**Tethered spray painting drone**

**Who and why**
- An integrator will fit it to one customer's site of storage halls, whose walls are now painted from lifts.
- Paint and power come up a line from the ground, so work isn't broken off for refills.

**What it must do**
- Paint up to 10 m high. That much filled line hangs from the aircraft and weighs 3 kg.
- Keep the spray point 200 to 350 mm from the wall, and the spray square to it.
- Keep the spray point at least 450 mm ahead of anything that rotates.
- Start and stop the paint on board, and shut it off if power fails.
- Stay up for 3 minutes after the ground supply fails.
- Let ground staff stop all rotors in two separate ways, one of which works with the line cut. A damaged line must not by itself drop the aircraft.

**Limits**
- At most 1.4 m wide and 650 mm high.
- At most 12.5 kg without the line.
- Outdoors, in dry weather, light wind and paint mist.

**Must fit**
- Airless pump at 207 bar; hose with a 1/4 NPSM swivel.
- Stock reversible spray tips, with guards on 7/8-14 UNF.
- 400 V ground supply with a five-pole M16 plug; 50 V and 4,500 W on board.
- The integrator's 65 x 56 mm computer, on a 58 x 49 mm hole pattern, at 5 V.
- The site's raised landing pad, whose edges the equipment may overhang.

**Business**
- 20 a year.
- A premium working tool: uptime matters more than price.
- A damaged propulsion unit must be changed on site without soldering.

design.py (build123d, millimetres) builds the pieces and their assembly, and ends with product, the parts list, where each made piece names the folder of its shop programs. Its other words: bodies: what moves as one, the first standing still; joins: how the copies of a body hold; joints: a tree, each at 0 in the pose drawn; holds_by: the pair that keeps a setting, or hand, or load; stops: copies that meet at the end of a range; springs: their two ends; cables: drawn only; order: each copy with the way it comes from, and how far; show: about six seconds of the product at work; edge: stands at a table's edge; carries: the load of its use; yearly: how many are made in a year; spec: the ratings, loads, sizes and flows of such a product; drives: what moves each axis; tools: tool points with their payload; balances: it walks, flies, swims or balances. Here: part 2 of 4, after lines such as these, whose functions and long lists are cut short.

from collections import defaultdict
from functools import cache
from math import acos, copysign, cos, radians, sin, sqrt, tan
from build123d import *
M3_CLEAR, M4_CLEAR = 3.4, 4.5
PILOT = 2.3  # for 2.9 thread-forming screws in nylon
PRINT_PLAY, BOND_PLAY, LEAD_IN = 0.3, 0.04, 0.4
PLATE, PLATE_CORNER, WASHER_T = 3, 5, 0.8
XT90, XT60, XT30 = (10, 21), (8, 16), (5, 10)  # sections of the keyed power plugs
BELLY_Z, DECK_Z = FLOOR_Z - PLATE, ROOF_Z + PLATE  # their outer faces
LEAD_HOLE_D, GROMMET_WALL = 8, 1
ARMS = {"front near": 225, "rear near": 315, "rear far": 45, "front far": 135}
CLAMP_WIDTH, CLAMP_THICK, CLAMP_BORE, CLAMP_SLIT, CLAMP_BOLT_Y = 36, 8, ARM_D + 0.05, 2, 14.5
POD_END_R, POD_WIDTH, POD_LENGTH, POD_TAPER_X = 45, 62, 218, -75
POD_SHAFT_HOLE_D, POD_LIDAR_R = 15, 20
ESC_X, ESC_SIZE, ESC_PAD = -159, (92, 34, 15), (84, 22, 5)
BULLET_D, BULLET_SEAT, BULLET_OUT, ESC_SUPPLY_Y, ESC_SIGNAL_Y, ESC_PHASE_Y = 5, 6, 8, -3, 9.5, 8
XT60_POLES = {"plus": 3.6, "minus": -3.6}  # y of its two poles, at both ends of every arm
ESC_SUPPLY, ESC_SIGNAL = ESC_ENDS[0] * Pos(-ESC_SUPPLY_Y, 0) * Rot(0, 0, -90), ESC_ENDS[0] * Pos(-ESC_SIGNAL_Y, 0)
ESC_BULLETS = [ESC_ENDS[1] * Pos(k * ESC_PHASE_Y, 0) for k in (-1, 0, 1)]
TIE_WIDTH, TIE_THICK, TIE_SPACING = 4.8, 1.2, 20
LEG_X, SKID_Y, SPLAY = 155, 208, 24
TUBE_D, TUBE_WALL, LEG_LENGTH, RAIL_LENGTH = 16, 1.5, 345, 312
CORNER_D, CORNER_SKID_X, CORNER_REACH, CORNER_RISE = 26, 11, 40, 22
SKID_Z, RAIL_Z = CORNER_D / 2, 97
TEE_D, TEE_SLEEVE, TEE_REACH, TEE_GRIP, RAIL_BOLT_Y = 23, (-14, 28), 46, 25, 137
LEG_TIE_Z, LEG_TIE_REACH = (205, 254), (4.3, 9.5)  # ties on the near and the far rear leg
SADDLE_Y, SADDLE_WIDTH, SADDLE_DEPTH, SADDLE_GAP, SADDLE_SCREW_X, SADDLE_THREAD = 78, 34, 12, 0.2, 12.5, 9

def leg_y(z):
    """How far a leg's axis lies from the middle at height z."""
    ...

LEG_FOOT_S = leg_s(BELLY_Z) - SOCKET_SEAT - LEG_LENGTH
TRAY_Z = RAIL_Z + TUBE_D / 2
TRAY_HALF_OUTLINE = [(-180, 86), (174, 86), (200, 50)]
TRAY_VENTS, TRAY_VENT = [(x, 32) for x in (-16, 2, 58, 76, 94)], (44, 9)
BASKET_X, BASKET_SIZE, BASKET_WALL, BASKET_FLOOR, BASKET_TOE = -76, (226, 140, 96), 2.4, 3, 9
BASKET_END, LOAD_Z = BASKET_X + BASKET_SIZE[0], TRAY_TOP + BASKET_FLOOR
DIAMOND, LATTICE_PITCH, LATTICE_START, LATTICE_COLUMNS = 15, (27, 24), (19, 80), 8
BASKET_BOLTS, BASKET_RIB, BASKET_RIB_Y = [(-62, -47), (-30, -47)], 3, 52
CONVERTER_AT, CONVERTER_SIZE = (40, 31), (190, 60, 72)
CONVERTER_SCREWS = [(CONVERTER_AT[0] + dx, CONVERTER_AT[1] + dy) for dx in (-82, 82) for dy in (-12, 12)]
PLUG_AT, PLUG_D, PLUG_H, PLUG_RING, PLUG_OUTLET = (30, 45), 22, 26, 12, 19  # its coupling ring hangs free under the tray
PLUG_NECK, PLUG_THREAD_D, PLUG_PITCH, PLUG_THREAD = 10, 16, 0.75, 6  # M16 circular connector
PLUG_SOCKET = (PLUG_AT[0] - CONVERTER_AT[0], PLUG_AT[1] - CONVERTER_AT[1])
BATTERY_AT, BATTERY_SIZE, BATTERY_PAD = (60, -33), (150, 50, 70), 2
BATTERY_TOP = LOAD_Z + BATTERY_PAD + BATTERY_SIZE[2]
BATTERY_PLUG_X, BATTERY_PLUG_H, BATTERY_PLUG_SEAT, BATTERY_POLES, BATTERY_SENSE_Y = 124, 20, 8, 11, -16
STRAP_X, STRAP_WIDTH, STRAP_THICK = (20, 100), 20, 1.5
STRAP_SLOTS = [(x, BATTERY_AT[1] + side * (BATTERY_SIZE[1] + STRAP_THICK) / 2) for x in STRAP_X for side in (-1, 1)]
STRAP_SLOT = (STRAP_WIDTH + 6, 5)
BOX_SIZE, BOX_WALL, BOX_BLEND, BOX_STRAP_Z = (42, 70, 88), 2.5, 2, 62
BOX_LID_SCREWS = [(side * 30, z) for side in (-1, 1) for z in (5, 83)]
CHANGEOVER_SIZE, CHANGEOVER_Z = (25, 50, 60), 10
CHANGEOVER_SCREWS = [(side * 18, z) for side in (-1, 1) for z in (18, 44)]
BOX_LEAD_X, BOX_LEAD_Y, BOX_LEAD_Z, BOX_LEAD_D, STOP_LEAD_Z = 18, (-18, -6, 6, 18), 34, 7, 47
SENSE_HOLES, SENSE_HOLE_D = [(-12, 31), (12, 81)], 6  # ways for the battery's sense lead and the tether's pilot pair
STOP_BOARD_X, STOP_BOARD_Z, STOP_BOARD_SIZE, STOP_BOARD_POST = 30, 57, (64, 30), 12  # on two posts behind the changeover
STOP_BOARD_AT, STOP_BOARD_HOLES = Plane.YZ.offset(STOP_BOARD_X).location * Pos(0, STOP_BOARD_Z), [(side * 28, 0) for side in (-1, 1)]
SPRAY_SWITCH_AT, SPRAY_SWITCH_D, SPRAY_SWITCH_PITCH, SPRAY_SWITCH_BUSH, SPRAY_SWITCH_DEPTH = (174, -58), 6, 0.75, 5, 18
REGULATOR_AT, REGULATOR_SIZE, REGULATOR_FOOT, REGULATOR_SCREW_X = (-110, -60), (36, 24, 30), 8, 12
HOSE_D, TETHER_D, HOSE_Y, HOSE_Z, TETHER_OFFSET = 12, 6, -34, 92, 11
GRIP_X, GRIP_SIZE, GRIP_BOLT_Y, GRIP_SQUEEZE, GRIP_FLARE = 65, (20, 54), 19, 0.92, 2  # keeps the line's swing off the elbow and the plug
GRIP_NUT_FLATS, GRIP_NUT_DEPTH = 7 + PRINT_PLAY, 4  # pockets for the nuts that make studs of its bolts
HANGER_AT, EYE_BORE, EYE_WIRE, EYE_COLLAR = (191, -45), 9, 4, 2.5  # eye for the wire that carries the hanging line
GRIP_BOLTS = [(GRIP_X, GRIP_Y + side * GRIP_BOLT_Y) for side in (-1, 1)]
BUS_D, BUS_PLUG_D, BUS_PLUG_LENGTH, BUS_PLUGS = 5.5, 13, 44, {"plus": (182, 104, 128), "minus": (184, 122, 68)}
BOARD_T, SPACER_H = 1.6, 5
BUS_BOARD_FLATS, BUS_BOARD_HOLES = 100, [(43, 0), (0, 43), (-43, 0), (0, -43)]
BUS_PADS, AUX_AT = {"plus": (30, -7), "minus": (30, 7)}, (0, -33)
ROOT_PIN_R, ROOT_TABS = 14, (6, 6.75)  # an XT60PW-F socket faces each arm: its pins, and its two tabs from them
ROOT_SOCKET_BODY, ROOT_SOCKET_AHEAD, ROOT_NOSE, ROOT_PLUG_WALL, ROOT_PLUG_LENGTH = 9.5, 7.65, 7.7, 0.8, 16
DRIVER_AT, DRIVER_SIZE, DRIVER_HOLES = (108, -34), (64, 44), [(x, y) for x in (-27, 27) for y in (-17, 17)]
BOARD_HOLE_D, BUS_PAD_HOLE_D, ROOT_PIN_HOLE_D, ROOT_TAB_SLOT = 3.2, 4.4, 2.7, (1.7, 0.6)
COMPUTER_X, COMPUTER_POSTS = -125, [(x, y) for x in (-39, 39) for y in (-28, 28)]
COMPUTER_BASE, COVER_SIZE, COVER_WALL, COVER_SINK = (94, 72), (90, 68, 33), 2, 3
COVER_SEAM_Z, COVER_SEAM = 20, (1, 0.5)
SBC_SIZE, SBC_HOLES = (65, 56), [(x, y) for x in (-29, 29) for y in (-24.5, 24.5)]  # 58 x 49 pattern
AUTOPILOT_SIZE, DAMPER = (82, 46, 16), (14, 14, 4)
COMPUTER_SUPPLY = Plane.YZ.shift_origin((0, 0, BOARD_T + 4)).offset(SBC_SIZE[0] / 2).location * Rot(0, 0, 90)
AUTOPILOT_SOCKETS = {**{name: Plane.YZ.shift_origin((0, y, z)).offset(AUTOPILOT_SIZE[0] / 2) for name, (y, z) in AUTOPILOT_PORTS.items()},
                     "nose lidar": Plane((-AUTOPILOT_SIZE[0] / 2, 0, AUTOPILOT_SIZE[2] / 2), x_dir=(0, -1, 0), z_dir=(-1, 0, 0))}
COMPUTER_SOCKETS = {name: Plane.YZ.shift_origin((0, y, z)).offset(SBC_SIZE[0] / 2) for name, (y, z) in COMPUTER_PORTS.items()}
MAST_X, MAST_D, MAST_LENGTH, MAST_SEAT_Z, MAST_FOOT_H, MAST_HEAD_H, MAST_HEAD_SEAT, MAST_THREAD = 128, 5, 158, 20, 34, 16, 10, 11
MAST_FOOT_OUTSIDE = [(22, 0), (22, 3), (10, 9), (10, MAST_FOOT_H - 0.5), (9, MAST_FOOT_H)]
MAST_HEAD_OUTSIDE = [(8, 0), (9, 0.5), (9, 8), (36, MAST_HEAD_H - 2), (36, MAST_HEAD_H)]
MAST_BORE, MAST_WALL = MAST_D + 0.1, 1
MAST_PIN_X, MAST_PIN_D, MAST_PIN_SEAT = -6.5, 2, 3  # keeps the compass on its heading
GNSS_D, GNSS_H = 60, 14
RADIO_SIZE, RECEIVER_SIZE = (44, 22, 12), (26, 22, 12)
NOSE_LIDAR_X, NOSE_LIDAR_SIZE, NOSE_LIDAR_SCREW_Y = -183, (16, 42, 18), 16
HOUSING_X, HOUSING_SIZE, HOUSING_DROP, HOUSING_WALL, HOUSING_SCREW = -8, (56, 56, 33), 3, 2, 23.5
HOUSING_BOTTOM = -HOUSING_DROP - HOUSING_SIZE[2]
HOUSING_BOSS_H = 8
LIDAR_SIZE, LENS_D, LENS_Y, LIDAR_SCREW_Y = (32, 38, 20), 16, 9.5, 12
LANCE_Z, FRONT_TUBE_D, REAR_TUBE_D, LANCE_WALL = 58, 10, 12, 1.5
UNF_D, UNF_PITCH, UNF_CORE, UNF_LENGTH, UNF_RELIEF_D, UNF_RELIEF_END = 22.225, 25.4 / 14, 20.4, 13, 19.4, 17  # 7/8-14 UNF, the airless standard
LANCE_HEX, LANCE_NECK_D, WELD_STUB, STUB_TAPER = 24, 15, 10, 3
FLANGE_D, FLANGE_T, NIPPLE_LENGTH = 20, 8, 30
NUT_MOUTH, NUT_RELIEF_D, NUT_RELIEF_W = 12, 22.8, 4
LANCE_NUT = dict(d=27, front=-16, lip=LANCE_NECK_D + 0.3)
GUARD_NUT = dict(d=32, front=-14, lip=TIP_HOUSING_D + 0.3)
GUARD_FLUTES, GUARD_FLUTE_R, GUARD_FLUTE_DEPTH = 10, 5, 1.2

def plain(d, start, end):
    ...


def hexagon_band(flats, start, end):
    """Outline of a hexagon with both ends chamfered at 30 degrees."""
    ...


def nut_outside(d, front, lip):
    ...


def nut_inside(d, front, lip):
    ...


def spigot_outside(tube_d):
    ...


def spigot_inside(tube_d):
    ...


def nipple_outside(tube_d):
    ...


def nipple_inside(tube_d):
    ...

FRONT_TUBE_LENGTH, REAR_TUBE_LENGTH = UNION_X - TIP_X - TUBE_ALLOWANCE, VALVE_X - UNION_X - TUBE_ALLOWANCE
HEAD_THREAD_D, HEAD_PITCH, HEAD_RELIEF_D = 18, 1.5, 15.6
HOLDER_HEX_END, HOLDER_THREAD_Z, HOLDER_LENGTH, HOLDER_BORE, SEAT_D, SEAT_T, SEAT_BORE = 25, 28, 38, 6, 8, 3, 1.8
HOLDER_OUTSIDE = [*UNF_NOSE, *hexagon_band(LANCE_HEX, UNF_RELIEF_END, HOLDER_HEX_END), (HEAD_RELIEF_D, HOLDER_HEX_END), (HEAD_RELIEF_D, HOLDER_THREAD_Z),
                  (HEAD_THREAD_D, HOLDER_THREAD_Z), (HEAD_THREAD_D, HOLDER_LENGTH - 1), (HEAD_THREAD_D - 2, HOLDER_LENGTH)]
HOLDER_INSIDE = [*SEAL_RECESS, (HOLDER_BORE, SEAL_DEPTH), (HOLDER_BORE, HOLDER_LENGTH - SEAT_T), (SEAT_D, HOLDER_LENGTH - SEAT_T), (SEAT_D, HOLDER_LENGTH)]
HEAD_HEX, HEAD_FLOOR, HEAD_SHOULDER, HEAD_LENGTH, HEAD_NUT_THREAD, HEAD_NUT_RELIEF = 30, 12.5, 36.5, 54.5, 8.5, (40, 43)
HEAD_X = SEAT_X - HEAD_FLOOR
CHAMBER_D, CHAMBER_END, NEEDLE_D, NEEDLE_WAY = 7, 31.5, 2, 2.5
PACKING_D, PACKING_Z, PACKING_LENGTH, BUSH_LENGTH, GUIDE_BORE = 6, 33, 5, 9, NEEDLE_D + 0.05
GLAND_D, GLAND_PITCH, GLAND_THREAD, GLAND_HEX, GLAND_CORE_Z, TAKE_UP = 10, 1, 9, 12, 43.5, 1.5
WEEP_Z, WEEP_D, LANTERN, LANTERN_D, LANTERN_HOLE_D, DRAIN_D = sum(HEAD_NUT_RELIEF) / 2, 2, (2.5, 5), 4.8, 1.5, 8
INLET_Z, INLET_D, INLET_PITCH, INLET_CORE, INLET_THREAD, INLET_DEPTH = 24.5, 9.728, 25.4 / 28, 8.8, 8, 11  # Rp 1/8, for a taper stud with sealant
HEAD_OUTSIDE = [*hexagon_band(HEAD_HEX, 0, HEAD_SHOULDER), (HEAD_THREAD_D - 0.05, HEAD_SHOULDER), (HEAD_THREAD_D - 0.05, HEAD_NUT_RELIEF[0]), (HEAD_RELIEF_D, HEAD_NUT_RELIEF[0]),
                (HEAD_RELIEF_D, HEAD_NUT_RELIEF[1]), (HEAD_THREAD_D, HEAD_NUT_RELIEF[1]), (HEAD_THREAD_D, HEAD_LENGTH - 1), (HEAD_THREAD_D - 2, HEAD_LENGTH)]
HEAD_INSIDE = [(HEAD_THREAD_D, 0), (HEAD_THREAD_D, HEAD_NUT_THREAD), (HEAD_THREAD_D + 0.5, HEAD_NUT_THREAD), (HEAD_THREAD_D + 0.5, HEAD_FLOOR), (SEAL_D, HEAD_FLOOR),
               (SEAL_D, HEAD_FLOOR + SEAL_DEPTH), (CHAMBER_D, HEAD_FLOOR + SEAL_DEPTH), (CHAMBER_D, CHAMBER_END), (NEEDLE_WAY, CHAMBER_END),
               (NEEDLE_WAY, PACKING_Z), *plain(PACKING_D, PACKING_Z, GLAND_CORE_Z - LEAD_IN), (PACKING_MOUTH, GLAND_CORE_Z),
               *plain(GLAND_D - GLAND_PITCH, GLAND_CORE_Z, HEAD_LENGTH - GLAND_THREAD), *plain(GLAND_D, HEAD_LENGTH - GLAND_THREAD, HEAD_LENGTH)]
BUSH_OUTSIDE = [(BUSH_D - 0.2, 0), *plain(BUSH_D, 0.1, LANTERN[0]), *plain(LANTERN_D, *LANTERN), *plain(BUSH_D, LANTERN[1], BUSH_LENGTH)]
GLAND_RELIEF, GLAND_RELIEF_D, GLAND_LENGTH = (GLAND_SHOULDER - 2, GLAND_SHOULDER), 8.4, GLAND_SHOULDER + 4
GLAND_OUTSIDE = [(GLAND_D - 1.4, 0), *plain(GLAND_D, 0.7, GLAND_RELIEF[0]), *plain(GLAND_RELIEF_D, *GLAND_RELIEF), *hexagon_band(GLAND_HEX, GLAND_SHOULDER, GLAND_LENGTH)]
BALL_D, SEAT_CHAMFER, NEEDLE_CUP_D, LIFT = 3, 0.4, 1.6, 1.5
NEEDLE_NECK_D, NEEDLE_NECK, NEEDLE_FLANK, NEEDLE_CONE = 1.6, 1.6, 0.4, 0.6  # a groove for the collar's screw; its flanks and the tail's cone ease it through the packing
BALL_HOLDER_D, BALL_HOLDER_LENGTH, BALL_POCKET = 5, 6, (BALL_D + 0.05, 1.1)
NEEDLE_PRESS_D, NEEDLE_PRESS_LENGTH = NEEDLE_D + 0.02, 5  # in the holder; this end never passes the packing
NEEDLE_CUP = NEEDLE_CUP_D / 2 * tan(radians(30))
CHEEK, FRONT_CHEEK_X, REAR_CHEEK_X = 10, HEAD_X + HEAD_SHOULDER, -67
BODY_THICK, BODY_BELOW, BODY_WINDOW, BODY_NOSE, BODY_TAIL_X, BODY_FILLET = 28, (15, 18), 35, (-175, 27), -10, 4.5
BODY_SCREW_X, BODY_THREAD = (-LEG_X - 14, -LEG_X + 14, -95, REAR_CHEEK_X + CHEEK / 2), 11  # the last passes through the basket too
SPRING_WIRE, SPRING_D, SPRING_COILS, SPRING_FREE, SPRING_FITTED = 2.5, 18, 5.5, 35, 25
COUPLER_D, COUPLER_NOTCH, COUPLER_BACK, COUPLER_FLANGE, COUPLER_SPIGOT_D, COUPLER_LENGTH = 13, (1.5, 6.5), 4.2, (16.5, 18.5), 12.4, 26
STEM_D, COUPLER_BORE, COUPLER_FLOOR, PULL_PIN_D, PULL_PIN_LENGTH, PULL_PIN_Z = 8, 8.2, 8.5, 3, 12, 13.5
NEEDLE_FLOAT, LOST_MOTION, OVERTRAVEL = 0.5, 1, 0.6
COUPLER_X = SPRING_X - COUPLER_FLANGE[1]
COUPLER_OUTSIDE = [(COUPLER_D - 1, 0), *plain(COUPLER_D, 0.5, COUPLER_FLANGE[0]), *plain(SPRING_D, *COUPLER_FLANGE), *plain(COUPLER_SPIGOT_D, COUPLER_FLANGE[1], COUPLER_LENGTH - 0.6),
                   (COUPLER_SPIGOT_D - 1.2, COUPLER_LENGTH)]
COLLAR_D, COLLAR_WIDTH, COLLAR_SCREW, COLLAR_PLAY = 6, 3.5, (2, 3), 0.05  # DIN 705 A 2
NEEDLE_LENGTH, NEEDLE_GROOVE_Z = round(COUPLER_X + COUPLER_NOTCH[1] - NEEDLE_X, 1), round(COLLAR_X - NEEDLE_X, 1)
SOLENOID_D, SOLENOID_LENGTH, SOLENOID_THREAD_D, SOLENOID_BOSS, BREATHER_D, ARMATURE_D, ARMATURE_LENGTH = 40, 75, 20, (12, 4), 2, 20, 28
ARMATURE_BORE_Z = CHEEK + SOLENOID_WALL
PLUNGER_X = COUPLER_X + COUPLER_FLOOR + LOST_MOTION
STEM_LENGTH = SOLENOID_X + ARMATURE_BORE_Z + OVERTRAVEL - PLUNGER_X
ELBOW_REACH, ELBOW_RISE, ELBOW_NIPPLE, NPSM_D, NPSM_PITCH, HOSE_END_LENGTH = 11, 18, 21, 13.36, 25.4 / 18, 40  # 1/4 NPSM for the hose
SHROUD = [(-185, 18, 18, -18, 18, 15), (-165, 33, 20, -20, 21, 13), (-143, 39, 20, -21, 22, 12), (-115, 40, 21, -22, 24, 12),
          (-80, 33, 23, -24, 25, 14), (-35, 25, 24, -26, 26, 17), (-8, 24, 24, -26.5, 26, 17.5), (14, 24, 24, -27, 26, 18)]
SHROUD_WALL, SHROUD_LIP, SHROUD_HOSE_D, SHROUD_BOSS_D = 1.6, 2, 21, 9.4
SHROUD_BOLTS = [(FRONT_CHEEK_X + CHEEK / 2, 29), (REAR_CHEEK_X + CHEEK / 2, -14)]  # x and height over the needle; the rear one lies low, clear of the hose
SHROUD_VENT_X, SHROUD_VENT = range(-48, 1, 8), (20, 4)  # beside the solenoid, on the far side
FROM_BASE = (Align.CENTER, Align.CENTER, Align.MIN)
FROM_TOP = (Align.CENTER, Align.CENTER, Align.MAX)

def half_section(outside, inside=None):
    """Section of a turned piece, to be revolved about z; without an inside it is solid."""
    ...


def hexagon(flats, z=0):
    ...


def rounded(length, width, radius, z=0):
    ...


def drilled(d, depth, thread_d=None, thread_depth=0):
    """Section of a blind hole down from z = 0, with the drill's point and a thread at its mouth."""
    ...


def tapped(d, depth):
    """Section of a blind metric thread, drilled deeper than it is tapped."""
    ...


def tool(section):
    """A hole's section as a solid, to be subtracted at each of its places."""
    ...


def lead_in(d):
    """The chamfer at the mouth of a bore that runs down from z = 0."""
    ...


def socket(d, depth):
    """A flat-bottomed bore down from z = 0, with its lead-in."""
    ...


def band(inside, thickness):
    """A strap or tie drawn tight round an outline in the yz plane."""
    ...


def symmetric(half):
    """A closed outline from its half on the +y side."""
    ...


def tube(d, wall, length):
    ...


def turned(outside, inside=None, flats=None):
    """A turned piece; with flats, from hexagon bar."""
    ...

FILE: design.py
@cache
def make_rail_tee():
    """Its origin is where the axes of leg and rail meet; y points outward."""
    low, high = TEE_SLEEVE
    bore, along_leg = TUBE_D + PRINT_PLAY, Rot(SPLAY, 0, 0)
    bolts = [Plane.YZ.shift_origin((0, y, 0)) for y in (0, RAIL_BOLT_Y - leg_y(RAIL_Z))]
    with BuildPart() as part:
        with Locations(along_leg):
            add(turned([(TEE_D - 2, low), (TEE_D, low + 1), (TEE_D, high - 2), (TEE_D - 3, high)]))
        with Locations(Plane.XZ):
            add(turned([(TEE_D - 1, 0), (TEE_D - 1, TEE_REACH - 1), (TEE_D - 3, TEE_REACH)]))
        with Locations(*bolts):
            Cylinder(4.5, TEE_GRIP)
        with Locations(along_leg * Pos(0, 0, high)):
            add(socket(bore, high - low + TEE_D), mode=Mode.SUBTRACT)
        with Locations(Plane.XZ.offset(TEE_REACH)):
            add(socket(bore, TEE_REACH - leg_y(RAIL_Z) + RAIL_LENGTH / 2), mode=Mode.SUBTRACT)
        with Locations(*bolts):
            Hole(M3_CLEAR / 2)
    return part.part


@cache
def make_skid_corner():
    """x runs along the skid toward its middle, z up the leg."""
    bore = TUBE_D + PRINT_PLAY
    with BuildPart() as part:
        with Locations(Plane.YZ):
            add(turned([(CORNER_D - 4, -14), (CORNER_D, -12), (CORNER_D, 16), (21, 19), (21, CORNER_REACH)]))
        add(turned([(22, 0), (22, CORNER_RISE - 1), (20, CORNER_RISE)]))
        with Locations(Plane.YZ.offset(CORNER_REACH)):
            add(socket(bore, CORNER_REACH - CORNER_SKID_X), mode=Mode.SUBTRACT)
        with Locations((0, 0, CORNER_RISE)):
            add(socket(bore, CORNER_RISE - LEG_FOOT_S), mode=Mode.SUBTRACT)
    return part.part


def saddle_outline():
    """A U under the rail, which stops short of the tray so that its screws squeeze."""
    top = TUBE_D / 2 - SADDLE_GAP
    with BuildSketch() as outline:
        with Locations((0, top)):
            Rectangle(SADDLE_WIDTH, top + SADDLE_DEPTH, align=(Align.CENTER, Align.MAX))
        fillet(outline.vertices().group_by(Axis.Y)[0], PLATE_CORNER)
        with Locations((0, TUBE_D / 2)):
            SlotOverall(2 * TUBE_D, TUBE_D + 0.2, rotation=90, mode=Mode.SUBTRACT)
    return outline.sketch


@cache
def make_rail_saddle():
    with BuildPart() as part:
        extrude(saddle_outline(), CLAMP_THICK / 2, both=True)
        with Locations(*[Plane((side * SADDLE_SCREW_X, TUBE_D / 2 - SADDLE_GAP, 0), z_dir=(0, 1, 0)) for side in (-1, 1)]):
            add(tool(tapped(3, SADDLE_THREAD)), mode=Mode.SUBTRACT)
    return part.part


# ================================================================ tray and power supply
SADDLE_SCREWS = [(end * LEG_X + dx, side * SADDLE_Y) for end in (-1, 1) for side in (-1, 1) for dx in (-SADDLE_SCREW_X, SADDLE_SCREW_X)]
REGULATOR_SCREWS = [(REGULATOR_AT[0] + side * REGULATOR_SCREW_X, REGULATOR_AT[1]) for side in (-1, 1)]
BODY_SCREWS = [(x, 0) for x in BODY_SCREW_X]


def floor_openings():
    """What passes through both the tray and the basket's floor."""
    with BuildSketch() as openings:
        with Locations(*BASKET_BOLTS):
            Circle(M3_CLEAR / 2)
        with Locations(*CONVERTER_SCREWS, BODY_SCREWS[-1]):
            Circle(M4_CLEAR / 2)
        with Locations(PLUG_AT):
            Circle(PLUG_THREAD_D / 2 + 1)
        with Locations(*STRAP_SLOTS):
            SlotOverall(*STRAP_SLOT)
        with Locations(*TRAY_VENTS):
            SlotOverall(*TRAY_VENT, rotation=90)
    return openings.sketch


@cache
def make_tray():
    with BuildPart() as part:
        with BuildSketch() as outline:
            Polygon(*symmetric(TRAY_HALF_OUTLINE), align=None)
            fillet(outline.vertices(), 2 * PLATE_CORNER)
            with Locations(*SADDLE_SCREWS, *REGULATOR_SCREWS):
                Circle(M3_CLEAR / 2, mode=Mode.SUBTRACT)
            with Locations(*BODY_SCREWS[:-1], *GRIP_BOLTS, HANGER_AT):
                Circle(M4_CLEAR / 2, mode=Mode.SUBTRACT)
            with Locations(REGULATOR_AT):
                Circle(5, mode=Mode.SUBTRACT)
            with Locations(SPRAY_SWITCH_AT):
                Circle(SPRAY_SWITCH_D / 2 + 0.1, mode=Mode.SUBTRACT)
        extrude(amount=PLATE)
        extrude(floor_openings(), PLATE, mode=Mode.SUBTRACT)
    return part.part


def lattice(plane, first, columns):
    """Diamond openings in six staggered rows."""
    across, up = LATTICE_PITCH
    centres = [(first + across * (column + row % 2 / 2), LATTICE_START[1] - row * up / 2) for row in range(6) for column in range(columns - row % 2)]
    with BuildSketch(plane) as openings:
        with Locations(*centres):
            RegularPolygon(DIAMOND / 2, 4)
    return openings.sketch


@cache
def make_basket():
    """Drawn over the tray's origin, so that both share their holes."""
    length, width, height = BASKET_SIZE
    middle = BASKET_X + length / 2
    with BuildPart() as part:
        with BuildSketch():
            with Locations((middle, 0)):
                RectangleRounded(length, width, 3)
        extrude(amount=height)
        with BuildSketch():
            with Locations((BASKET_X, 0)):
                RectangleRounded(2 * BASKET_TOE, width, 3)
        extrude(amount=BASKET_FLOOR)
        with Locations(*[(BASKET_END, side * BASKET_RIB_Y) for side in (-1, 1)]):
            Box(2 * BASKET_RIB, BASKET_RIB, height, align=FROM_BASE)
        with BuildSketch(Plane.XY.offset(BASKET_FLOOR)):
            with Locations((middle, 0)):
                RectangleRounded(length - 2 * BASKET_WALL, width - 2 * BASKET_WALL, 1.5)
        extrude(amount=height, mode=Mode.SUBTRACT)
        extrude(lattice(Plane.XZ, BASKET_X + LATTICE_START[0], LATTICE_COLUMNS), width, both=True, mode=Mode.SUBTRACT)
        extrude(lattice(Plane.YZ.offset(BASKET_X), -2 * LATTICE_PITCH[0], 5), 2 * BASKET_WALL, both=True, mode=Mode.SUBTRACT)
        extrude(floor_openings(), BASKET_FLOOR, mode=Mode.SUBTRACT)
        with Locations(*GRIP_BOLTS):
            Hole(5)
        with BuildSketch(Plane.YZ.offset(BASKET_END)):
            with Locations(*CHANGEOVER_SCREWS):
                Circle(M3_CLEAR / 2)
            with Locations(*SENSE_HOLES):
                Circle(SENSE_HOLE_D / 2)
            with Locations(*[(side * (BOX_SIZE[1] + STRAP_THICK) / 2, BOX_STRAP_Z) for side in (-1, 1)]):
                SlotOverall(*STRAP_SLOT, rotation=90)
        extrude(amount=-2 * BASKET_WALL, mode=Mode.SUBTRACT)
    return part.part


@cache
def make_power_box():
    """Stands behind the basket, x = 0 on its wall, and is open to the rear."""
    depth, width, height = BOX_SIZE
    with BuildPart() as part:
        with BuildSketch(Plane.YZ):
            with Locations((0, height / 2)):
                RectangleRounded(width, height, 4)
        extrude(amount=depth)
        with BuildSketch(Plane.YZ.offset(BOX_WALL)):
            with Locations((0, height / 2)):
                Rectangle(width - 2 * BOX_WALL, height - 2 * BOX_WALL)
            with Locations(*BOX_LID_SCREWS):
                Circle(4, mode=Mode.SUBTRACT)
        extrude(amount=depth, mode=Mode.SUBTRACT)
        with BuildSketch(Plane.YZ):
            with Locations((0, STOP_BOARD_Z)):
                Rectangle(width, STOP_BOARD_POST)
                Rectangle(CHANGEOVER_SIZE[1] + 2 * PRINT_PLAY, STOP_BOARD_POST, mode=Mode.SUBTRACT)
        extrude(amount=STOP_BOARD_X)
        with Locations(*[STOP_BOARD_AT * Pos(at) for at in STOP_BOARD_HOLES]):
            Hole(PILOT / 2, 10)
        with Locations(Plane.YZ.offset(depth)):
            with Locations(*BOX_LID_SCREWS):
                Hole(PILOT / 2, 10)
            with Locations(*CHANGEOVER_SCREWS):
                Hole(M3_CLEAR / 2)
            with Locations(*SENSE_HOLES):
                Hole(SENSE_HOLE_D / 2)
        with Locations(*[(BOX_LEAD_X, y, height) for y in BOX_LEAD_Y]):
            Hole(LEAD_HOLE_D / 2, 2 * BOX_WALL)
    return part.part


@cache
def make_power_box_lid():
    _, width, height = BOX_SIZE
    with BuildPart() as part:
        with BuildSketch(Plane.YZ):
            with Locations((0, height / 2)):
                RectangleRounded(width, height, 4)
            with Locations(*BOX_LID_SCREWS):
                Circle(M3_CLEAR / 2, mode=Mode.SUBTRACT)
            with Locations(*[(y, BOX_LEAD_Z) for y in BOX_LEAD_Y], (BOX_LEAD_Y[-1], STOP_LEAD_Z)):
                Circle(BOX_LEAD_D / 2, mode=Mode.SUBTRACT)
            with Locations((0, 15)):
                with GridLocations(0, 6, 1, 3):
                    SlotOverall(40, 2.5, mode=Mode.SUBTRACT)  # vents
        extrude(amount=BOX_WALL)
        fillet(part.faces().sort_by(Axis.X)[-1].outer_wire().edges(), BOX_BLEND)
    return part.part


@cache
def make_tether_clamp():
    """One half; two of them squeeze the hose and the tether under the tray, in bores with flared mouths."""
    half = GRIP_SIZE[0] / 2
    with BuildPart() as part:
        extrude(rounded(*GRIP_SIZE, 4), TRAY_Z - HOSE_Z)
        for y, d in ((-TETHER_OFFSET / 2, HOSE_D), (TETHER_OFFSET / 2, TETHER_D)):
            with Locations(Plane.YZ.shift_origin((0, y, 0))):
                add(turned([(d + 1, -half), *plain(round(GRIP_SQUEEZE * d, 1), GRIP_FLARE - half, half - GRIP_FLARE), (d + 1, half)]), mode=Mode.SUBTRACT)
        with GridLocations(0, 2 * GRIP_BOLT_Y, 1, 2):
            Hole(M4_CLEAR / 2)
        with BuildSketch():
            with GridLocations(0, 2 * GRIP_BOLT_Y, 1, 2):
                RegularPolygon(GRIP_NUT_FLATS / 2, 6, major_radius=False)
        extrude(amount=GRIP_NUT_DEPTH, mode=Mode.SUBTRACT)
    return part.part


@cache
def make_converter():
    length, width, height = CONVERTER_SIZE
    with BuildPart() as part:
        extrude(rounded(length, width, 4), height)
        with Locations((-12, 0, height)):
            with GridLocations(0, 7, 1, 8):
                Box(length - 40, 4.5, 22, align=FROM_TOP, mode=Mode.SUBTRACT)
        with Locations(*[Plane.YX.shift_origin((x - CONVERTER_AT[0], y - CONVERTER_AT[1], 0)) for x, y in CONVERTER_SCREWS]):
            Hole(4 / 2, 9)
        with Locations(PLUG_SOCKET):
            Cylinder(PLUG_THREAD_D / 2, PLUG_NECK + PLUG_THREAD, align=FROM_TOP)
    return part.part


@cache
def make_tether_plug():
    """Right-angled; its cable leaves toward +x."""
    with BuildPart() as part:
        revolve(half_section([(PLUG_D - 7, -PLUG_H), *plain(PLUG_D - 3, 2 - PLUG_H, -PLUG_RING), *plain(PLUG_D, -PLUG_RING, 0)]), Axis.Z)
        with Locations(Plane.YZ.shift_origin((0, 0, -PLUG_OUTLET))):
            Cylinder(5.5, PLUG_D, align=FROM_BASE)
        Hole(PLUG_THREAD_D / 2, PLUG_THREAD + 1)
    return part.part


def keyed_section(size, play=0):
    """An XT plug seen from its end; two bevelled corners, on the minus side, key it."""
    with BuildSketch() as section:
        Rectangle(size[0] + play, size[1] + play)
        chamfer(section.vertices().group_by(Axis.Y)[-1], size[0] / 4)
    return section.sketch


@cache
def power_plug(size):
    """z = 0 at the mouth of its socket."""
    with BuildPart() as part:
        extrude(keyed_section(size), -BULLET_SEAT)
        extrude(keyed_section(size), BULLET_OUT)
    return part.part


@cache
def make_root_socket():
    """z = 0 on its shoulder; its pins and tabs lie in the board and are not drawn"""
    with BuildPart() as part:
        extrude(keyed_section(XT60), -ROOT_SOCKET_BODY)
        extrude(keyed_section(XT60, -2 * ROOT_PLUG_WALL - 0.1), ROOT_NOSE)
    return part.part


@cache
def make_root_plug():
    """Its shroud goes over the socket's nose."""
    with BuildPart() as part:
        extrude(keyed_section(XT60), ROOT_PLUG_LENGTH)
        extrude(keyed_section(XT60, -2 * ROOT_PLUG_WALL), ROOT_NOSE + 0.3, mode=Mode.SUBTRACT)
    return part.part


@cache
def make_battery():
    with BuildPart() as part:
        Box(*BATTERY_SIZE, align=FROM_BASE)
        fillet(part.edges(), 3)
        extrude(Pos(BATTERY_PLUG_X - BATTERY_AT[0], 0, BATTERY_SIZE[2]) * keyed_section(XT90, 0.1), -BATTERY_PLUG_SEAT, mode=Mode.SUBTRACT)
        with Locations((BATTERY_PLUG_X - BATTERY_AT[0], BATTERY_SENSE_Y - BATTERY_AT[1], BATTERY_SIZE[2])):
            add(signal_socket(), mode=Mode.SUBTRACT)
    return part.part


@cache
def make_battery_plug():
    with BuildPart() as part:
        extrude(keyed_section(XT90), BATTERY_PLUG_H)
    return part.part


@cache
def make_battery_pad():
    with BuildPart() as part:
        extrude(rounded(*BATTERY_SIZE[:2], 3), BATTERY_PAD)
    return part.part


@cache
def make_battery_strap():
    half, top = BATTERY_SIZE[1] / 2, BATTERY_TOP - TRAY_Z
    with BuildPart() as part:
        extrude(band([(-half, 0), (half, 0), (half, top), (-half, top)], STRAP_THICK), STRAP_WIDTH / 2, both=True)
    return part.part


@cache
def make_box_strap():
    half, reach = BOX_SIZE[1] / 2, BASKET_WALL + BOX_SIZE[0] + BOX_WALL
    with BuildPart() as part:
        extrude(band([(-half, 0), (half, 0), (half, reach), (-half, reach)], STRAP_THICK), STRAP_WIDTH / 2, both=True)
    return part.part


@cache
def make_changeover():
    with BuildPart() as part:
        with Locations((0, 0, CHANGEOVER_Z)):
            Box(*CHANGEOVER_SIZE, align=(Align.MIN, Align.CENTER, Align.MIN))
        chamfer(part.edges().filter_by(Axis.X), 2)
        with Locations(*[Plane((0, y, z), z_dir=(-1, 0, 0)) for y, z in CHANGEOVER_SCREWS]):
            Hole(3 / 2, 8)
    return part.part


@cache
def make_regulator():
    length, width, height = REGULATOR_SIZE
    with BuildPart() as part:
        extrude(rounded(length - 4, width - 8, 2), REGULATOR_FOOT)
        extrude(rounded(length, width, 2, REGULATOR_FOOT), height)
        with Locations((0, 0, REGULATOR_FOOT + height / 2)):
            with GridLocations(7, width, 3, 2):
                Box(3.5, 6, height - 12, mode=Mode.SUBTRACT)
        with Locations(*[Plane.YX.shift_origin((side * REGULATOR_SCREW_X, 0, 0)) for side in (-1, 1)]):
            Hole(3 / 2, 9)
    return part.part


@cache
def make_bus_plug():
    d, length = BUS_PLUG_D, BUS_PLUG_LENGTH
    return turned([(d - 4, 0), (d, 6), (d, length / 2 - 1), (d - 2, length / 2), (d, length / 2 + 1), (d, length - 6), (d - 4, length)])


# ================================================================ electronics and their housings
@cache
def make_distribution_board():
    with BuildPart() as part:
        with BuildSketch():
            RegularPolygon(BUS_BOARD_FLATS / 2, 8, major_radius=False, rotation=22.5)
            with Locations(*BUS_BOARD_HOLES):
                Circle(BOARD_HOLE_D / 2, mode=Mode.SUBTRACT)
            with Locations(*BUS_PADS.values()):
                Circle(BUS_PAD_HOLE_D / 2, mode=Mode.SUBTRACT)
            with PolarLocations(ROOT_PIN_R, len(ARMS), start_angle=min(ARMS.values())):
                with Locations(*[(0, y) for y in XT60_POLES.values()]):
                    Circle(ROOT_PIN_HOLE_D / 2, mode=Mode.SUBTRACT)
                with Locations(*[(ROOT_TABS[0], side * ROOT_TABS[1]) for side in (-1, 1)]):
                    SlotOverall(*ROOT_TAB_SLOT, mode=Mode.SUBTRACT)
        extrude(amount=BOARD_T)
    return part.part


@cache
def make_stop_board():
    with BuildPart() as part:
        with BuildSketch():
            Rectangle(*STOP_BOARD_SIZE)
            with Locations(*STOP_BOARD_HOLES):
                Circle(BOARD_HOLE_D / 2, mode=Mode.SUBTRACT)
        extrude(amount=BOARD_T)
    return part.part


@cache
def make_driver_board():
    with BuildPart() as part:
        with BuildSketch():
            Rectangle(*DRIVER_SIZE)
            with Locations(*DRIVER_HOLES):
                Circle(BOARD_HOLE_D / 2, mode=Mode.SUBTRACT)
        extrude(amount=BOARD_T)
    return part.part


@cache
def make_computer_base():
    with BuildPart() as part:
        extrude(rounded(*COMPUTER_BASE, 7), PLATE)
        with Locations(*COMPUTER_POSTS):
            Hole(M3_CLEAR / 2)
        with Locations(*SBC_HOLES):
            Hole(2.5 / 2)
    return part.part


@cache
def make_computer_cover():
    length, width, height = COVER_SIZE
    with BuildPart() as part:
        extrude(rounded(length, width, 6), height)
        fillet(part.edges().group_by(Axis.Z)[-1], 2)
        with BuildSketch(Plane.XY.offset(COVER_SEAM_Z)):  # seam
            RectangleRounded(length + 2, width + 2, 6)
            RectangleRounded(length - 2 * COVER_SEAM[1], width - 2 * COVER_SEAM[1], 6 - COVER_SEAM[1], mode=Mode.SUBTRACT)
        extrude(amount=COVER_SEAM[0], mode=Mode.SUBTRACT)
        with BuildSketch():
            RectangleRounded(length - 2 * COVER_WALL, width - 2 * COVER_WALL, 4)
            with Locations(*COMPUTER_POSTS):
                Circle(4.5, mode=Mode.SUBTRACT)
        extrude(amount=height - COVER_WALL, mode=Mode.SUBTRACT)
        with Locations(*[(x, y, height) for x, y in COMPUTER_POSTS]):
            CounterBoreHole(M3_CLEAR / 2, 3, COVER_SINK)
        with BuildSketch(Plane.XZ.offset(width / 2)):  # header slot and card slot in the near wall
            with Locations((6, height - 7)):
                RectangleRounded(44, 7, 1.5)
            with Locations((0, height - 17)):
                SlotOverall(22, 2)
        extrude(amount=-2 * COVER_WALL, mode=Mode.SUBTRACT)
        with Locations((length / 2, 0, 0)):  # way for the leads
            Box(4 * COVER_WALL, 40, 15, align=FROM_BASE, mode=Mode.SUBTRACT)
    return part.part


@cache
def make_computer():
    with BuildPart() as part:
        extrude(rounded(*SBC_SIZE, 3), BOARD_T)
        with Locations(*SBC_HOLES):
            Hole(2.7 / 2)
        for x, y, *size in [(-6, 2, 18, 18, 10), (0, -24, 50, 5, 8.5), (SBC_SIZE[0] / 2 - 8, 0, 16, 38, 8)]:  # heat sink, header, sockets
            with Locations((x, y, BOARD_T)):
                Box(*size, align=FROM_BASE)
        with Locations(*COMPUTER_SOCKETS.values()):
            add(signal_socket(), mode=Mode.SUBTRACT)
        extrude(COMPUTER_SUPPLY * keyed_section(XT30, 0.1), -BULLET_SEAT, mode=Mode.SUBTRACT)
    return part.part


@cache
def make_autopilot():
    length, width, height = AUTOPILOT_SIZE
    with BuildPart() as part:
        extrude(rounded(length, width, 2), height)
        chamfer(part.edges().group_by(Axis.Z)[-1], 1)
        with Locations((0, 0, height / 2)):
            with GridLocations(18, width, 4, 2):
                Box(11, 4, 6, mode=Mode.SUBTRACT)  # spare sockets
        with Locations(*AUTOPILOT_SOCKETS.values()):
            add(signal_socket(), mode=Mode.SUBTRACT)
    return part.part


@cache
def make_damper():
    with BuildPart() as part:
        Box(*DAMPER, align=FROM_BASE)
    return part.part


@cache
def make_speed_controller():
    length, width, height = ESC_SIZE
    with BuildPart() as part:
        Box(*ESC_SIZE, align=FROM_BASE)
        fillet(part.edges().filter_by(Axis.Y), 3)
        with Locations((0, 0, height)):
            with GridLocations(0, 5, 1, 6):
                Box(length - 16, 2.5, 3, align=FROM_TOP, mode=Mode.SUBTRACT)
        with Locations(*ESC_BULLETS):
            Hole(BULLET_D / 2 + 0.05, BULLET_SEAT)
        extrude(ESC_SUPPLY * keyed_section(XT60, 0.1), -BULLET_SEAT, mode=Mode.SUBTRACT)
        with Locations(ESC_SIGNAL):
            add(signal_socket(), mode=Mode.SUBTRACT)
    return part.part


@cache
def make_controller_pad():
    with BuildPart() as part:
        extrude(rounded(*ESC_PAD[:2], 2), ESC_PAD[2])
    return part.part


@cache
def make_cable_tie():
    """Goes round the speed controller and the whole pod; z = 0 is the pod's underside."""
    pod, esc, deck = POD_WIDTH / 2, ESC_SIZE[1] / 2, DECK_Z - BELLY_Z
    top = deck + ESC_PAD[2] + ESC_SIZE[2]
    with BuildPart() as part:
        extrude(band([(-pod, 0), (pod, 0), (pod, deck), (esc, top), (-esc, top), (-pod, deck)], TIE_THICK), TIE_WIDTH / 2, both=True)
        with Locations((0, 0, top + TIE_THICK / 2)):
            Box(TIE_WIDTH + 3, 8, 5, align=FROM_BASE)
    return part.part


def leg_tie(reach):
    """Binds the leads that lie behind a leg, whose axis is z."""
    with BuildPart() as part:
        with BuildSketch():
            with Locations((reach / 2, 0)):
                SlotCenterToCenter(reach, TUBE_D + 2 * TIE_THICK)
                SlotCenterToCenter(reach, TUBE_D, mode=Mode.SUBTRACT)
            with Locations((-TUBE_D / 2 - TIE_THICK / 2, 0)):
                Rectangle(4, 6, align=(Align.MAX, Align.CENTER))
        extrude(amount=TIE_WIDTH / 2, both=True)
    return part.part

@cache
def make_near_leg_tie():
    return leg_tie(LEG_TIE_REACH[0])


@cache
def make_far_leg_tie():
    return leg_tie(LEG_TIE_REACH[1])


@cache
def make_mast_foot():
    with BuildPart() as part:
        revolve(half_section(MAST_FOOT_OUTSIDE), Axis.Z)
        with Locations((0, 0, MAST_FOOT_H)):
            add(socket(MAST_BORE, MAST_FOOT_H - MAST_SEAT_Z), mode=Mode.SUBTRACT)
        with Locations(Plane.YX):
            add(tool(tapped(4, MAST_THREAD)), mode=Mode.SUBTRACT)
        with Locations(Plane.YX.shift_origin((MAST_PIN_X, 0, 0))):
            add(tool(drilled(MAST_PIN_D + 0.05, MAST_PIN_SEAT + 0.5)), mode=Mode.SUBTRACT)
    return part.part


@cache
def make_mast():
    return tube(MAST_D, MAST_WALL, MAST_LENGTH)


@cache
def make_mast_head():
    with BuildPart() as part:
        revolve(half_section(MAST_HEAD_OUTSIDE), Axis.Z)
        with Locations(Plane.YX):
            add(socket(MAST_BORE, MAST_HEAD_SEAT), mode=Mode.SUBTRACT)
    return part.part


@cache
def make_satellite_antenna():
    with BuildPart() as part:
        Cylinder(GNSS_D / 2, GNSS_H, align=FROM_BASE)
        fillet(part.edges().group_by(Axis.Z)[-1], 8)
        fillet(part.edges().group_by(Axis.Z)[0], 3)
    return part.part


def radio(whip_x, whip_height):
    with BuildPart() as part:
        extrude(rounded(*RADIO_SIZE[:2], 3), RADIO_SIZE[2])
        with Locations((whip_x, 0, 0)):
            add(turned([(9, RADIO_SIZE[2]), (9, 40), (7, 44), (6, whip_height - 2), (4, whip_height)]))
    return part.part


@cache
def make_data_radio():
    return radio(-14, 182)


@cache
def make_telemetry_radio():
    return radio(15, 140)


@cache
def make_receiver():
    with BuildPart() as part:
        extrude(rounded(*RECEIVER_SIZE[:2], 3), RECEIVER_SIZE[2])
        for lean, length in ((-24, 54), (28, 36)):
            with Locations(Pos(0, 0, RECEIVER_SIZE[2] / 2) * Rot(0, lean, 0)):
                add(turned([(8, 0), (8, 18), (5, 22), (5, length)]))
    return part.part


@cache
def make_nose_lidar():
    """Its two lenses look along the lance, at the wall."""
    length, width, height = NOSE_LIDAR_SIZE
    with BuildPart() as part:
        extrude(rounded(length, width, 4), -height)
        with GridLocations(0, 2 * NOSE_LIDAR_SCREW_Y, 1, 2):
            Hole(3 / 2, 9)
        with Locations(Plane((-length / 2, 0, -height / 2), x_dir=(0, 1, 0), z_dir=(-1, 0, 0))):
            with GridLocations(14, 0, 2, 1):
                Hole(5.5, 2)
    return part.part


HOUSING_SCREWS = [(HOUSING_X + x * HOUSING_SCREW, y * HOUSING_SCREW) for x in (-1, 1) for y in (-1, 1)]
HOUSING_BOSSES = [(side * POD_LIDAR_R / sqrt(2),) * 2 for side in (-1, 1)]
LIDAR_SCREWS = [(HOUSING_X, side * LIDAR_SCREW_Y) for side in (-1, 1)]


@cache
def make_lidar_housing():
    """Hangs under a front pod, whose underside is z = 0; its two windows face the wall."""
    length, width, height = HOUSING_SIZE
    with BuildPart() as part:
        with BuildSketch(Plane.XY.offset(HOUSING_BOTTOM)):
            with Locations((HOUSING_X, 0)):
                RectangleRounded(length, width, 3)
        extrude(amount=height)
        with BuildSketch(Plane.XY.offset(HOUSING_BOTTOM)):
            with Locations((HOUSING_X, 0)):
                Rectangle(length - 2 * HOUSING_WALL, width - 2 * HOUSING_WALL)
            with Locations(*HOUSING_SCREWS):
                Circle(3.8, mode=Mode.SUBTRACT)
        extrude(amount=height - HOUSING_WALL, mode=Mode.SUBTRACT)
        with Locations(*HOUSING_BOSSES):
            Cylinder(4.5, HOUSING_BOSS_H, align=FROM_TOP)
            Hole(M3_CLEAR / 2)
        Hole(LEAD_HOLE_D / 2)
        with Locations(*[Plane.YX.shift_origin((x, y, 0)).offset(-HOUSING_BOTTOM) for x, y in HOUSING_SCREWS]):
            Hole(PILOT / 2, 10)
        with Locations(*[Plane((HOUSING_X - length / 2, side * LENS_Y, HOUSING_BOTTOM + LIDAR_SIZE[2] / 2), z_dir=(-1, 0, 0)) for side in (-1, 1)]):
            Hole(LENS_D / 2, HOUSING_WALL)
    return part.part


@cache
def make_lidar_lid():
    with BuildPart() as part:
        with BuildSketch():
            with Locations((HOUSING_X, 0)):
                RectangleRounded(*HOUSING_SIZE[:2], 3)
            with Locations(*HOUSING_SCREWS, *LIDAR_SCREWS):
                Circle(M3_CLEAR / 2, mode=Mode.SUBTRACT)
        extrude(amount=-HOUSING_WALL)
    return part.part


@cache
def make_lidar():
    length, width, height = LIDAR_SIZE
    with BuildPart() as part:
        extrude(rounded(length, width, 2), height)
        with Locations(*[Plane((-length / 2, side * LENS_Y, height / 2), z_dir=(-1, 0, 0)) for side in (-1, 1)]):
            Cylinder(LENS_D / 2 - 1, 9, align=FROM_BASE)
        with Locations(*[Plane.YX.shift_origin((0, side * LIDAR_SCREW_Y, 0)) for side in (-1, 1)]):
            Hole(3 / 2, 10)
    return part.part


# ================================================================ paint valve
def valve_body_outline():
    """x as in the aircraft, y up from the needle: two cheeks under a bar that is notched for the front rail; its tail bears the lance's moment under the basket."""
    top, rear = TRAY_Z - LANCE_Z, REAR_CHEEK_X + CHEEK
    hollows = [(FRONT_CHEEK_X, BODY_NOSE[1]), (FRONT_CHEEK_X + CHEEK, BODY_WINDOW), (REAR_CHEEK_X, BODY_WINDOW), (rear, BODY_WINDOW)]
    with BuildSketch() as outline:
        Polygon((BODY_NOSE[0], top), BODY_NOSE, hollows[0], (FRONT_CHEEK_X, -BODY_BELOW[0]), (FRONT_CHEEK_X + CHEEK, -BODY_BELOW[0]), hollows[1], hollows[2],
                (REAR_CHEEK_X, -BODY_BELOW[1]), (rear, -BODY_BELOW[1]), hollows[3], (BODY_TAIL_X, BODY_WINDOW), (BODY_TAIL_X, top), align=None)
        fillet([v for v in outline.vertices() if (round(v.X, 3), round(v.Y, 3)) in hollows], BODY_FILLET)
        with Locations((-LEG_X, top)):
            SlotCenterToCenter(TUBE_D, TUBE_D + 0.5, rotation=90, mode=Mode.SUBTRACT)
    return outline.sketch


@cache
def make_valve_body():
    top = TRAY_Z - LANCE_Z
    with BuildPart() as part:
        extrude(valve_body_outline(), BODY_THICK / 2, both=True)
        for x, d in ((FRONT_CHEEK_X, HEAD_THREAD_D), (REAR_CHEEK_X, SOLENOID_THREAD_D)):
            with Locations(Plane.YZ.offset(x)):
                Cylinder(d / 2, CHEEK, align=FROM_BASE, mode=Mode.SUBTRACT)
        with Locations(Plane.ZY.offset(-FRONT_CHEEK_X)):
            add(lead_in(HEAD_THREAD_D), mode=Mode.SUBTRACT)
        with Locations(*[Plane((x, top, 0), z_dir=(0, 1, 0)) for x in BODY_SCREW_X]):
            add(tool(tapped(4, BODY_THREAD)), mode=Mode.SUBTRACT)
        with Locations(*SHROUD_BOLTS):
            Hole(M3_CLEAR / 2)
        with Locations(Plane.XZ.shift_origin((HEAD_X + WEEP_Z, 0, 0))):
            Cylinder(M3_CLEAR / 2, BODY_BELOW[0], align=FROM_BASE, mode=Mode.SUBTRACT)
    return part.part


@cache
def make_valve_head():
    with BuildPart() as part:
        add(turned(HEAD_OUTSIDE, HEAD_INSIDE, HEAD_HEX))
        with Locations(Plane((0, -HEAD_HEX / 2, INLET_Z), z_dir=(0, -1, 0))):
            add(tool(drilled(INLET_CORE, INLET_DEPTH, INLET_D, INLET_THREAD)), mode=Mode.SUBTRACT)
        with Locations(Plane.YZ.shift_origin((0, 0, WEEP_Z))):
            Cylinder(WEEP_D / 2, HEAD_THREAD_D / 2, align=FROM_BASE, mode=Mode.SUBTRACT)
    return part.part


@cache
def make_seat_holder():
    return turned(HOLDER_OUTSIDE, HOLDER_INSIDE, LANCE_HEX)


@cache
def make_valve_seat():
    return turned([(SEAT_D - BOND_PLAY - 0.6, -SEAT_T), (SEAT_D - BOND_PLAY, 0.3 - SEAT_T), (SEAT_D - BOND_PLAY, 0)],
                  [(SEAT_BORE, -SEAT_T), (SEAT_BORE, -SEAT_CHAMFER), (SEAT_BORE + 2 * SEAT_CHAMFER, 0)])


NECK_START, NECK_END = NEEDLE_GROOVE_Z - NEEDLE_NECK / 2, NEEDLE_GROOVE_Z + NEEDLE_NECK / 2
NEEDLE_TAIL = [(NEEDLE_D, NECK_START - NEEDLE_FLANK), *plain(NEEDLE_NECK_D, NECK_START, NECK_END), *plain(NEEDLE_D, NECK_END + NEEDLE_FLANK, NEEDLE_LENGTH - NEEDLE_CONE),
               (NEEDLE_NECK_D, NEEDLE_LENGTH)]
NEEDLE_OUTSIDE = [*plain(NEEDLE_PRESS_D, 0, NEEDLE_PRESS_LENGTH), (NEEDLE_D, NEEDLE_PRESS_LENGTH), *NEEDLE_TAIL]
BALL_HOLDER_OUTSIDE = [(BALL_HOLDER_D - 0.8, 0), *plain(BALL_HOLDER_D, 0.4, BALL_HOLDER_LENGTH - 0.8), (BALL_HOLDER_D - 1.6, BALL_HOLDER_LENGTH)]


@cache
def make_needle():
    """Hardened and ground. The ball bears in the cup at its front."""
    return turned(NEEDLE_OUTSIDE, [(NEEDLE_CUP_D, 0), (0, NEEDLE_CUP), (0, NEEDLE_LENGTH)])


@cache
def make_ball_holder():
    """The ball is silver-soldered into its pocket; the hard needle is then pressed in cold, until it meets the ball."""
    d, depth = BALL_POCKET
    return turned(BALL_HOLDER_OUTSIDE, [*plain(d, 0, depth), *plain(NEEDLE_D, depth, BALL_HOLDER_LENGTH - LEAD_IN), (NEEDLE_D + 2 * LEAD_IN, BALL_HOLDER_LENGTH)])


@cache
def make_needle_seal():
    """A scraper ring and two chevron rings, drawn as the gland presses them, as one sleeve"""
    return turned(plain(PACKING_D, 0, PACKING_LENGTH), plain(NEEDLE_D, 0, PACKING_LENGTH))


@cache
def make_guide_bush():
    """Presses the packing and guides the needle; a cross hole behind its first land drains it."""
    with BuildPart() as part:
        revolve(half_section(BUSH_OUTSIDE, plain(GUIDE_BORE, 0, BUSH_LENGTH)), Axis.Z)
        with Locations(Plane.YZ.shift_origin((0, 0, sum(LANTERN) / 2))):
            Hole(LANTERN_HOLE_D / 2)
    return part.part


@cache
def make_gland_nut():
    """A nylon patch on its thread keeps its setting."""
    return turned(GLAND_OUTSIDE, plain(NEEDLE_WAY, 0, GLAND_LENGTH), GLAND_HEX)


@cache
def make_needle_collar():
    """z = 0 in its middle; its screw faces -y."""
    with BuildPart() as part:
        Cylinder(COLLAR_D / 2, COLLAR_WIDTH)
        Hole(NEEDLE_D / 2)
        with Locations(Plane.XZ):
            Cylinder(COLLAR_SCREW[0] / 2, COLLAR_D / 2, align=FROM_BASE, mode=Mode.SUBTRACT)
    return part.part


@cache
def make_coupler():
    """The spring's seat; the collar goes into its notch from -y."""
    lip, wall = COUPLER_NOTCH
    with BuildPart() as part:
        revolve(half_section(COUPLER_OUTSIDE), Axis.Z)
        Cylinder(NEEDLE_D / 2 + NEEDLE_FLOAT, lip, align=FROM_BASE, mode=Mode.SUBTRACT)
        with Locations((0, COUPLER_BACK, lip)):
            Box(SPRING_D, SPRING_D, wall - lip, align=(Align.CENTER, Align.MAX, Align.MIN), mode=Mode.SUBTRACT)
        with Locations((0, 0, COUPLER_LENGTH)):
            add(socket(COUPLER_BORE, COUPLER_LENGTH - COUPLER_FLOOR), mode=Mode.SUBTRACT)
        with Locations(Plane.XZ.shift_origin((0, 0, PULL_PIN_Z - LOST_MOTION / 2))):
            Hole((PULL_PIN_D + LOST_MOTION) / 2)
    return part.part


@cache
def make_valve_spring():
    return tube(SPRING_D, SPRING_WIRE, SPRING_FITTED)


@cache
def make_solenoid():
    """z = 0 on the face of its threaded nose, whose boss carries the stem and centres the spring."""
    (boss_d, boss), pole = SOLENOID_BOSS, ARMATURE_BORE_Z + OVERTRAVEL + ARMATURE_LENGTH + LIFT
    outside = [*plain(boss_d, -boss, 0), *plain(SOLENOID_THREAD_D, 0, CHEEK), *plain(SOLENOID_D, CHEEK, SOLENOID_LENGTH - 2), (SOLENOID_D - 4, SOLENOID_LENGTH)]
    return turned(outside, [*plain(STEM_D + 0.1, -boss, ARMATURE_BORE_Z), *plain(ARMATURE_D + 0.2, ARMATURE_BORE_Z, pole), *plain(BREATHER_D, pole, SOLENOID_LENGTH)])


@cache
def make_plunger():
    with BuildPart() as part:
        revolve(half_section([(STEM_D - 1, 0), *plain(STEM_D, 0.5, STEM_LENGTH), *plain(ARMATURE_D, STEM_LENGTH, STEM_LENGTH + ARMATURE_LENGTH)]), Axis.Z)
        with Locations(Plane.XZ.shift_origin((0, 0, COUPLER_X + PULL_PIN_Z - PLUNGER_X))):
            Hole(PULL_PIN_D / 2)
    return part.part


@cache
def make_head_nut():
    return turned(hexagon_band(24, 0, 6), plain(HEAD_THREAD_D, 0, 6), 24)


@cache
def make_inlet_elbow():
    """Its stud enters the head's face y = 0, and its nipple points to +x. The stud's R 1/8 taper is drawn parallel"""
    bend = Plane.YZ.shift_origin((0, -ELBOW_REACH, 0))
    with BuildPart() as part:
        with Locations((0, -ELBOW_REACH, 0)):
            Box(14, 14, 14)
        chamfer(part.edges().group_by(Axis.Y)[0], 2)
        with Locations(Plane.XZ.offset(ELBOW_REACH)):
            Cylinder(INLET_D / 2, ELBOW_REACH + INLET_THREAD - 1, align=FROM_TOP)
        with Locations(bend):
            Cylinder(NPSM_D / 2, ELBOW_NIPPLE, align=FROM_BASE)
            Cylinder(2.5, ELBOW_NIPPLE, align=FROM_BASE, mode=Mode.SUBTRACT)
        with Locations(Plane.XZ.offset(ELBOW_REACH + 3)):
            Cylinder(2.4, 30, align=FROM_TOP, mode=Mode.SUBTRACT)
    return part.part


@cache
def make_hose_end():
    """Swivel nut and crimped ferrule; z = 0 meets the elbow's nipple."""
    return turned([*hexagon_band(17, -9, 5), (11, 5), (11, 8), (15, 8), (15, HOSE_END_LENGTH - 10), (HOSE_D + 1, HOSE_END_LENGTH - 9)],
                  [(NPSM_D, -9), (NPSM_D, 0), (5, 0), (5, HOSE_END_LENGTH - 9)], 17)


ELBOW_AT = Pos(HEAD_X + INLET_Z, -HEAD_HEX / 2, 0) * Rot(0, -ELBOW_RISE, 0)  # from the lance's axis
HOSE_END_AT = ELBOW_AT * Pos(ELBOW_NIPPLE, -ELBOW_REACH, 0) * Rot(0, 90, 0)


def shroud_form(side, inset):
    """The shroud's outside, or with an inset the room in it, as wide as it is on that side."""
    with BuildPart() as form:
        for row, (x, near, far, bottom, top, radius) in enumerate(SHROUD):
            end = {0: inset, len(SHROUD) - 1: -inset}.get(row, 0)
            with BuildSketch(Plane.YZ.offset(x + end)):
                with Locations((0, (bottom + top) / 2)):
                    RectangleRounded(2 * ((near if side < 0 else far) - inset), top - bottom - 2 * inset, radius - inset)
        loft()
    return form.part


def shroud(side):
    """Half of the cover round the valve, bolted to the valve body by a lip in front and a boss behind. The near half comes off sideways, past the hose."""
    (lip_x, lip_z), (boss_x, boss_z) = SHROUD_BOLTS
    span, grip = REAR_CHEEK_X + CHEEK - FRONT_CHEEK_X + 2 * PRINT_PLAY, BODY_THICK + 2 * SHROUD_LIP
    from_front = (Align.MIN, Align.CENTER, Align.MIN)
    with BuildPart() as room:
        add(shroud_form(side, SHROUD_WALL))
        with Locations(Plane.XZ.shift_origin((boss_x, 0, boss_z))):
            Hole(SHROUD_BOSS_D / 2)
    with BuildPart() as part:
        add(shroud_form(side, 0))
        with Locations((FRONT_CHEEK_X - PRINT_PLAY, 0, 15)):
            Box(span if side > 0 else CHEEK + 4, grip, lip_z + 5 - 15, align=from_front)
        add(room.part, mode=Mode.SUBTRACT)
        with Locations((FRONT_CHEEK_X - PRINT_PLAY, 0, 0)):
            Box(span, BODY_THICK, 50, align=from_front, mode=Mode.SUBTRACT)
        with Locations((boss_x, 0, boss_z)):
            Box(CHEEK, BODY_THICK, CHEEK, mode=Mode.SUBTRACT)
        with Locations(*[Plane.XZ.shift_origin((x, 0, z)) for x, z in SHROUD_BOLTS]):
            Hole(M3_CLEAR / 2)
        seat = Plane((boss_x, side * grip / 2, boss_z), x_dir=(1, 0, 0), z_dir=(0, side, 0))
        if side < 0:
            with BuildSketch(seat):
                Circle(3.2)
            extrude(amount=grip, mode=Mode.SUBTRACT)
            with BuildSketch(Plane(HOSE_END_AT * Pos(0, 0, -10))):
                with Locations((0, grip / 2)):
                    SlotCenterToCenter(grip, SHROUD_HOSE_D, rotation=90)
            extrude(amount=136, mode=Mode.SUBTRACT)
        else:
            extrude(seat * hexagon(5.5 + PRINT_PLAY), grip, mode=Mode.SUBTRACT)  # holds the nut
            with BuildSketch(Plane.XZ):
                with Locations(*[(x, 0) for x in SHROUD_VENT_X]):
                    SlotOverall(*SHROUD_VENT, rotation=90)
            extrude(amount=-grip, mode=Mode.SUBTRACT)
        with Locations(Plane.YZ.offset(SHROUD[0][0])):
            Hole(UNF_RELIEF_D / 2 + 1, 2 * SHROUD_WALL)
        with Locations(Plane.YZ.offset(SHROUD[-1][0])):
            Hole(12, 2 * SHROUD_WALL)  # for the solenoid's lead and its cooling air
        with Locations((HEAD_X + WEEP_Z, 0, 0)):
            Cylinder(DRAIN_D / 2, grip, align=FROM_TOP, mode=Mode.SUBTRACT)
        split(bisect_by=Plane.XZ, keep=Keep.TOP if side < 0 else Keep.BOTTOM)
    return part.part


@cache
def make_near_shroud():
    return shroud(-1)


@cache
def make_far_shroud():
    return shroud(1)


# ================================================================ lance and tip
@cache
def make_front_spigot():
    return turned(spigot_outside(FRONT_TUBE_D), spigot_inside(FRONT_TUBE_D), LANCE_HEX)


@cache
def make_rear_spigot():
    return turned(spigot_outside(REAR_TUBE_D), spigot_inside(REAR_TUBE_D), LANCE_HEX)


@cache
def make_front_nipple():
    return turned(nipple_outside(FRONT_TUBE_D), nipple_inside(FRONT_TUBE_D))


@cache
def make_rear_nipple():
    return turned(nipple_outside(REAR_TUBE_D), nipple_inside(REAR_TUBE_D))


@cache
def make_lance_nut():
    """Its nose has flats for a spanner."""
    with BuildPart() as part:
        revolve(half_section(nut_outside(**LANCE_NUT), nut_inside(**LANCE_NUT)), Axis.Z)
        with BuildSketch(Plane.XY.offset(-FLANGE_T)):
            Circle(LANCE_NUT["d"])
            RegularPolygon(LANCE_HEX / 2, 6, major_radius=False, mode=Mode.SUBTRACT)
        extrude(amount=LANCE_NUT["front"], mode=Mode.SUBTRACT)
    return part.part


@cache
def make_guard_nut():
    """Its rear half is fluted for the fingers."""
    with BuildPart() as part:
        revolve(half_section(nut_outside(**GUARD_NUT), nut_inside(**GUARD_NUT)), Axis.Z)
        with PolarLocations(GUARD_NUT["d"] / 2 + GUARD_FLUTE_R - GUARD_FLUTE_DEPTH, GUARD_FLUTES):
            Cylinder(GUARD_FLUTE_R, NUT_MOUTH, align=FROM_BASE, mode=Mode.SUBTRACT)
    return part.part


@cache
def make_front_lance_tube():
    return tube(FRONT_TUBE_D, LANCE_WALL, FRONT_TUBE_LENGTH)


@cache
def make_rear_lance_tube():
    return tube(REAR_TUBE_D, LANCE_WALL, REAR_TUBE_LENGTH)
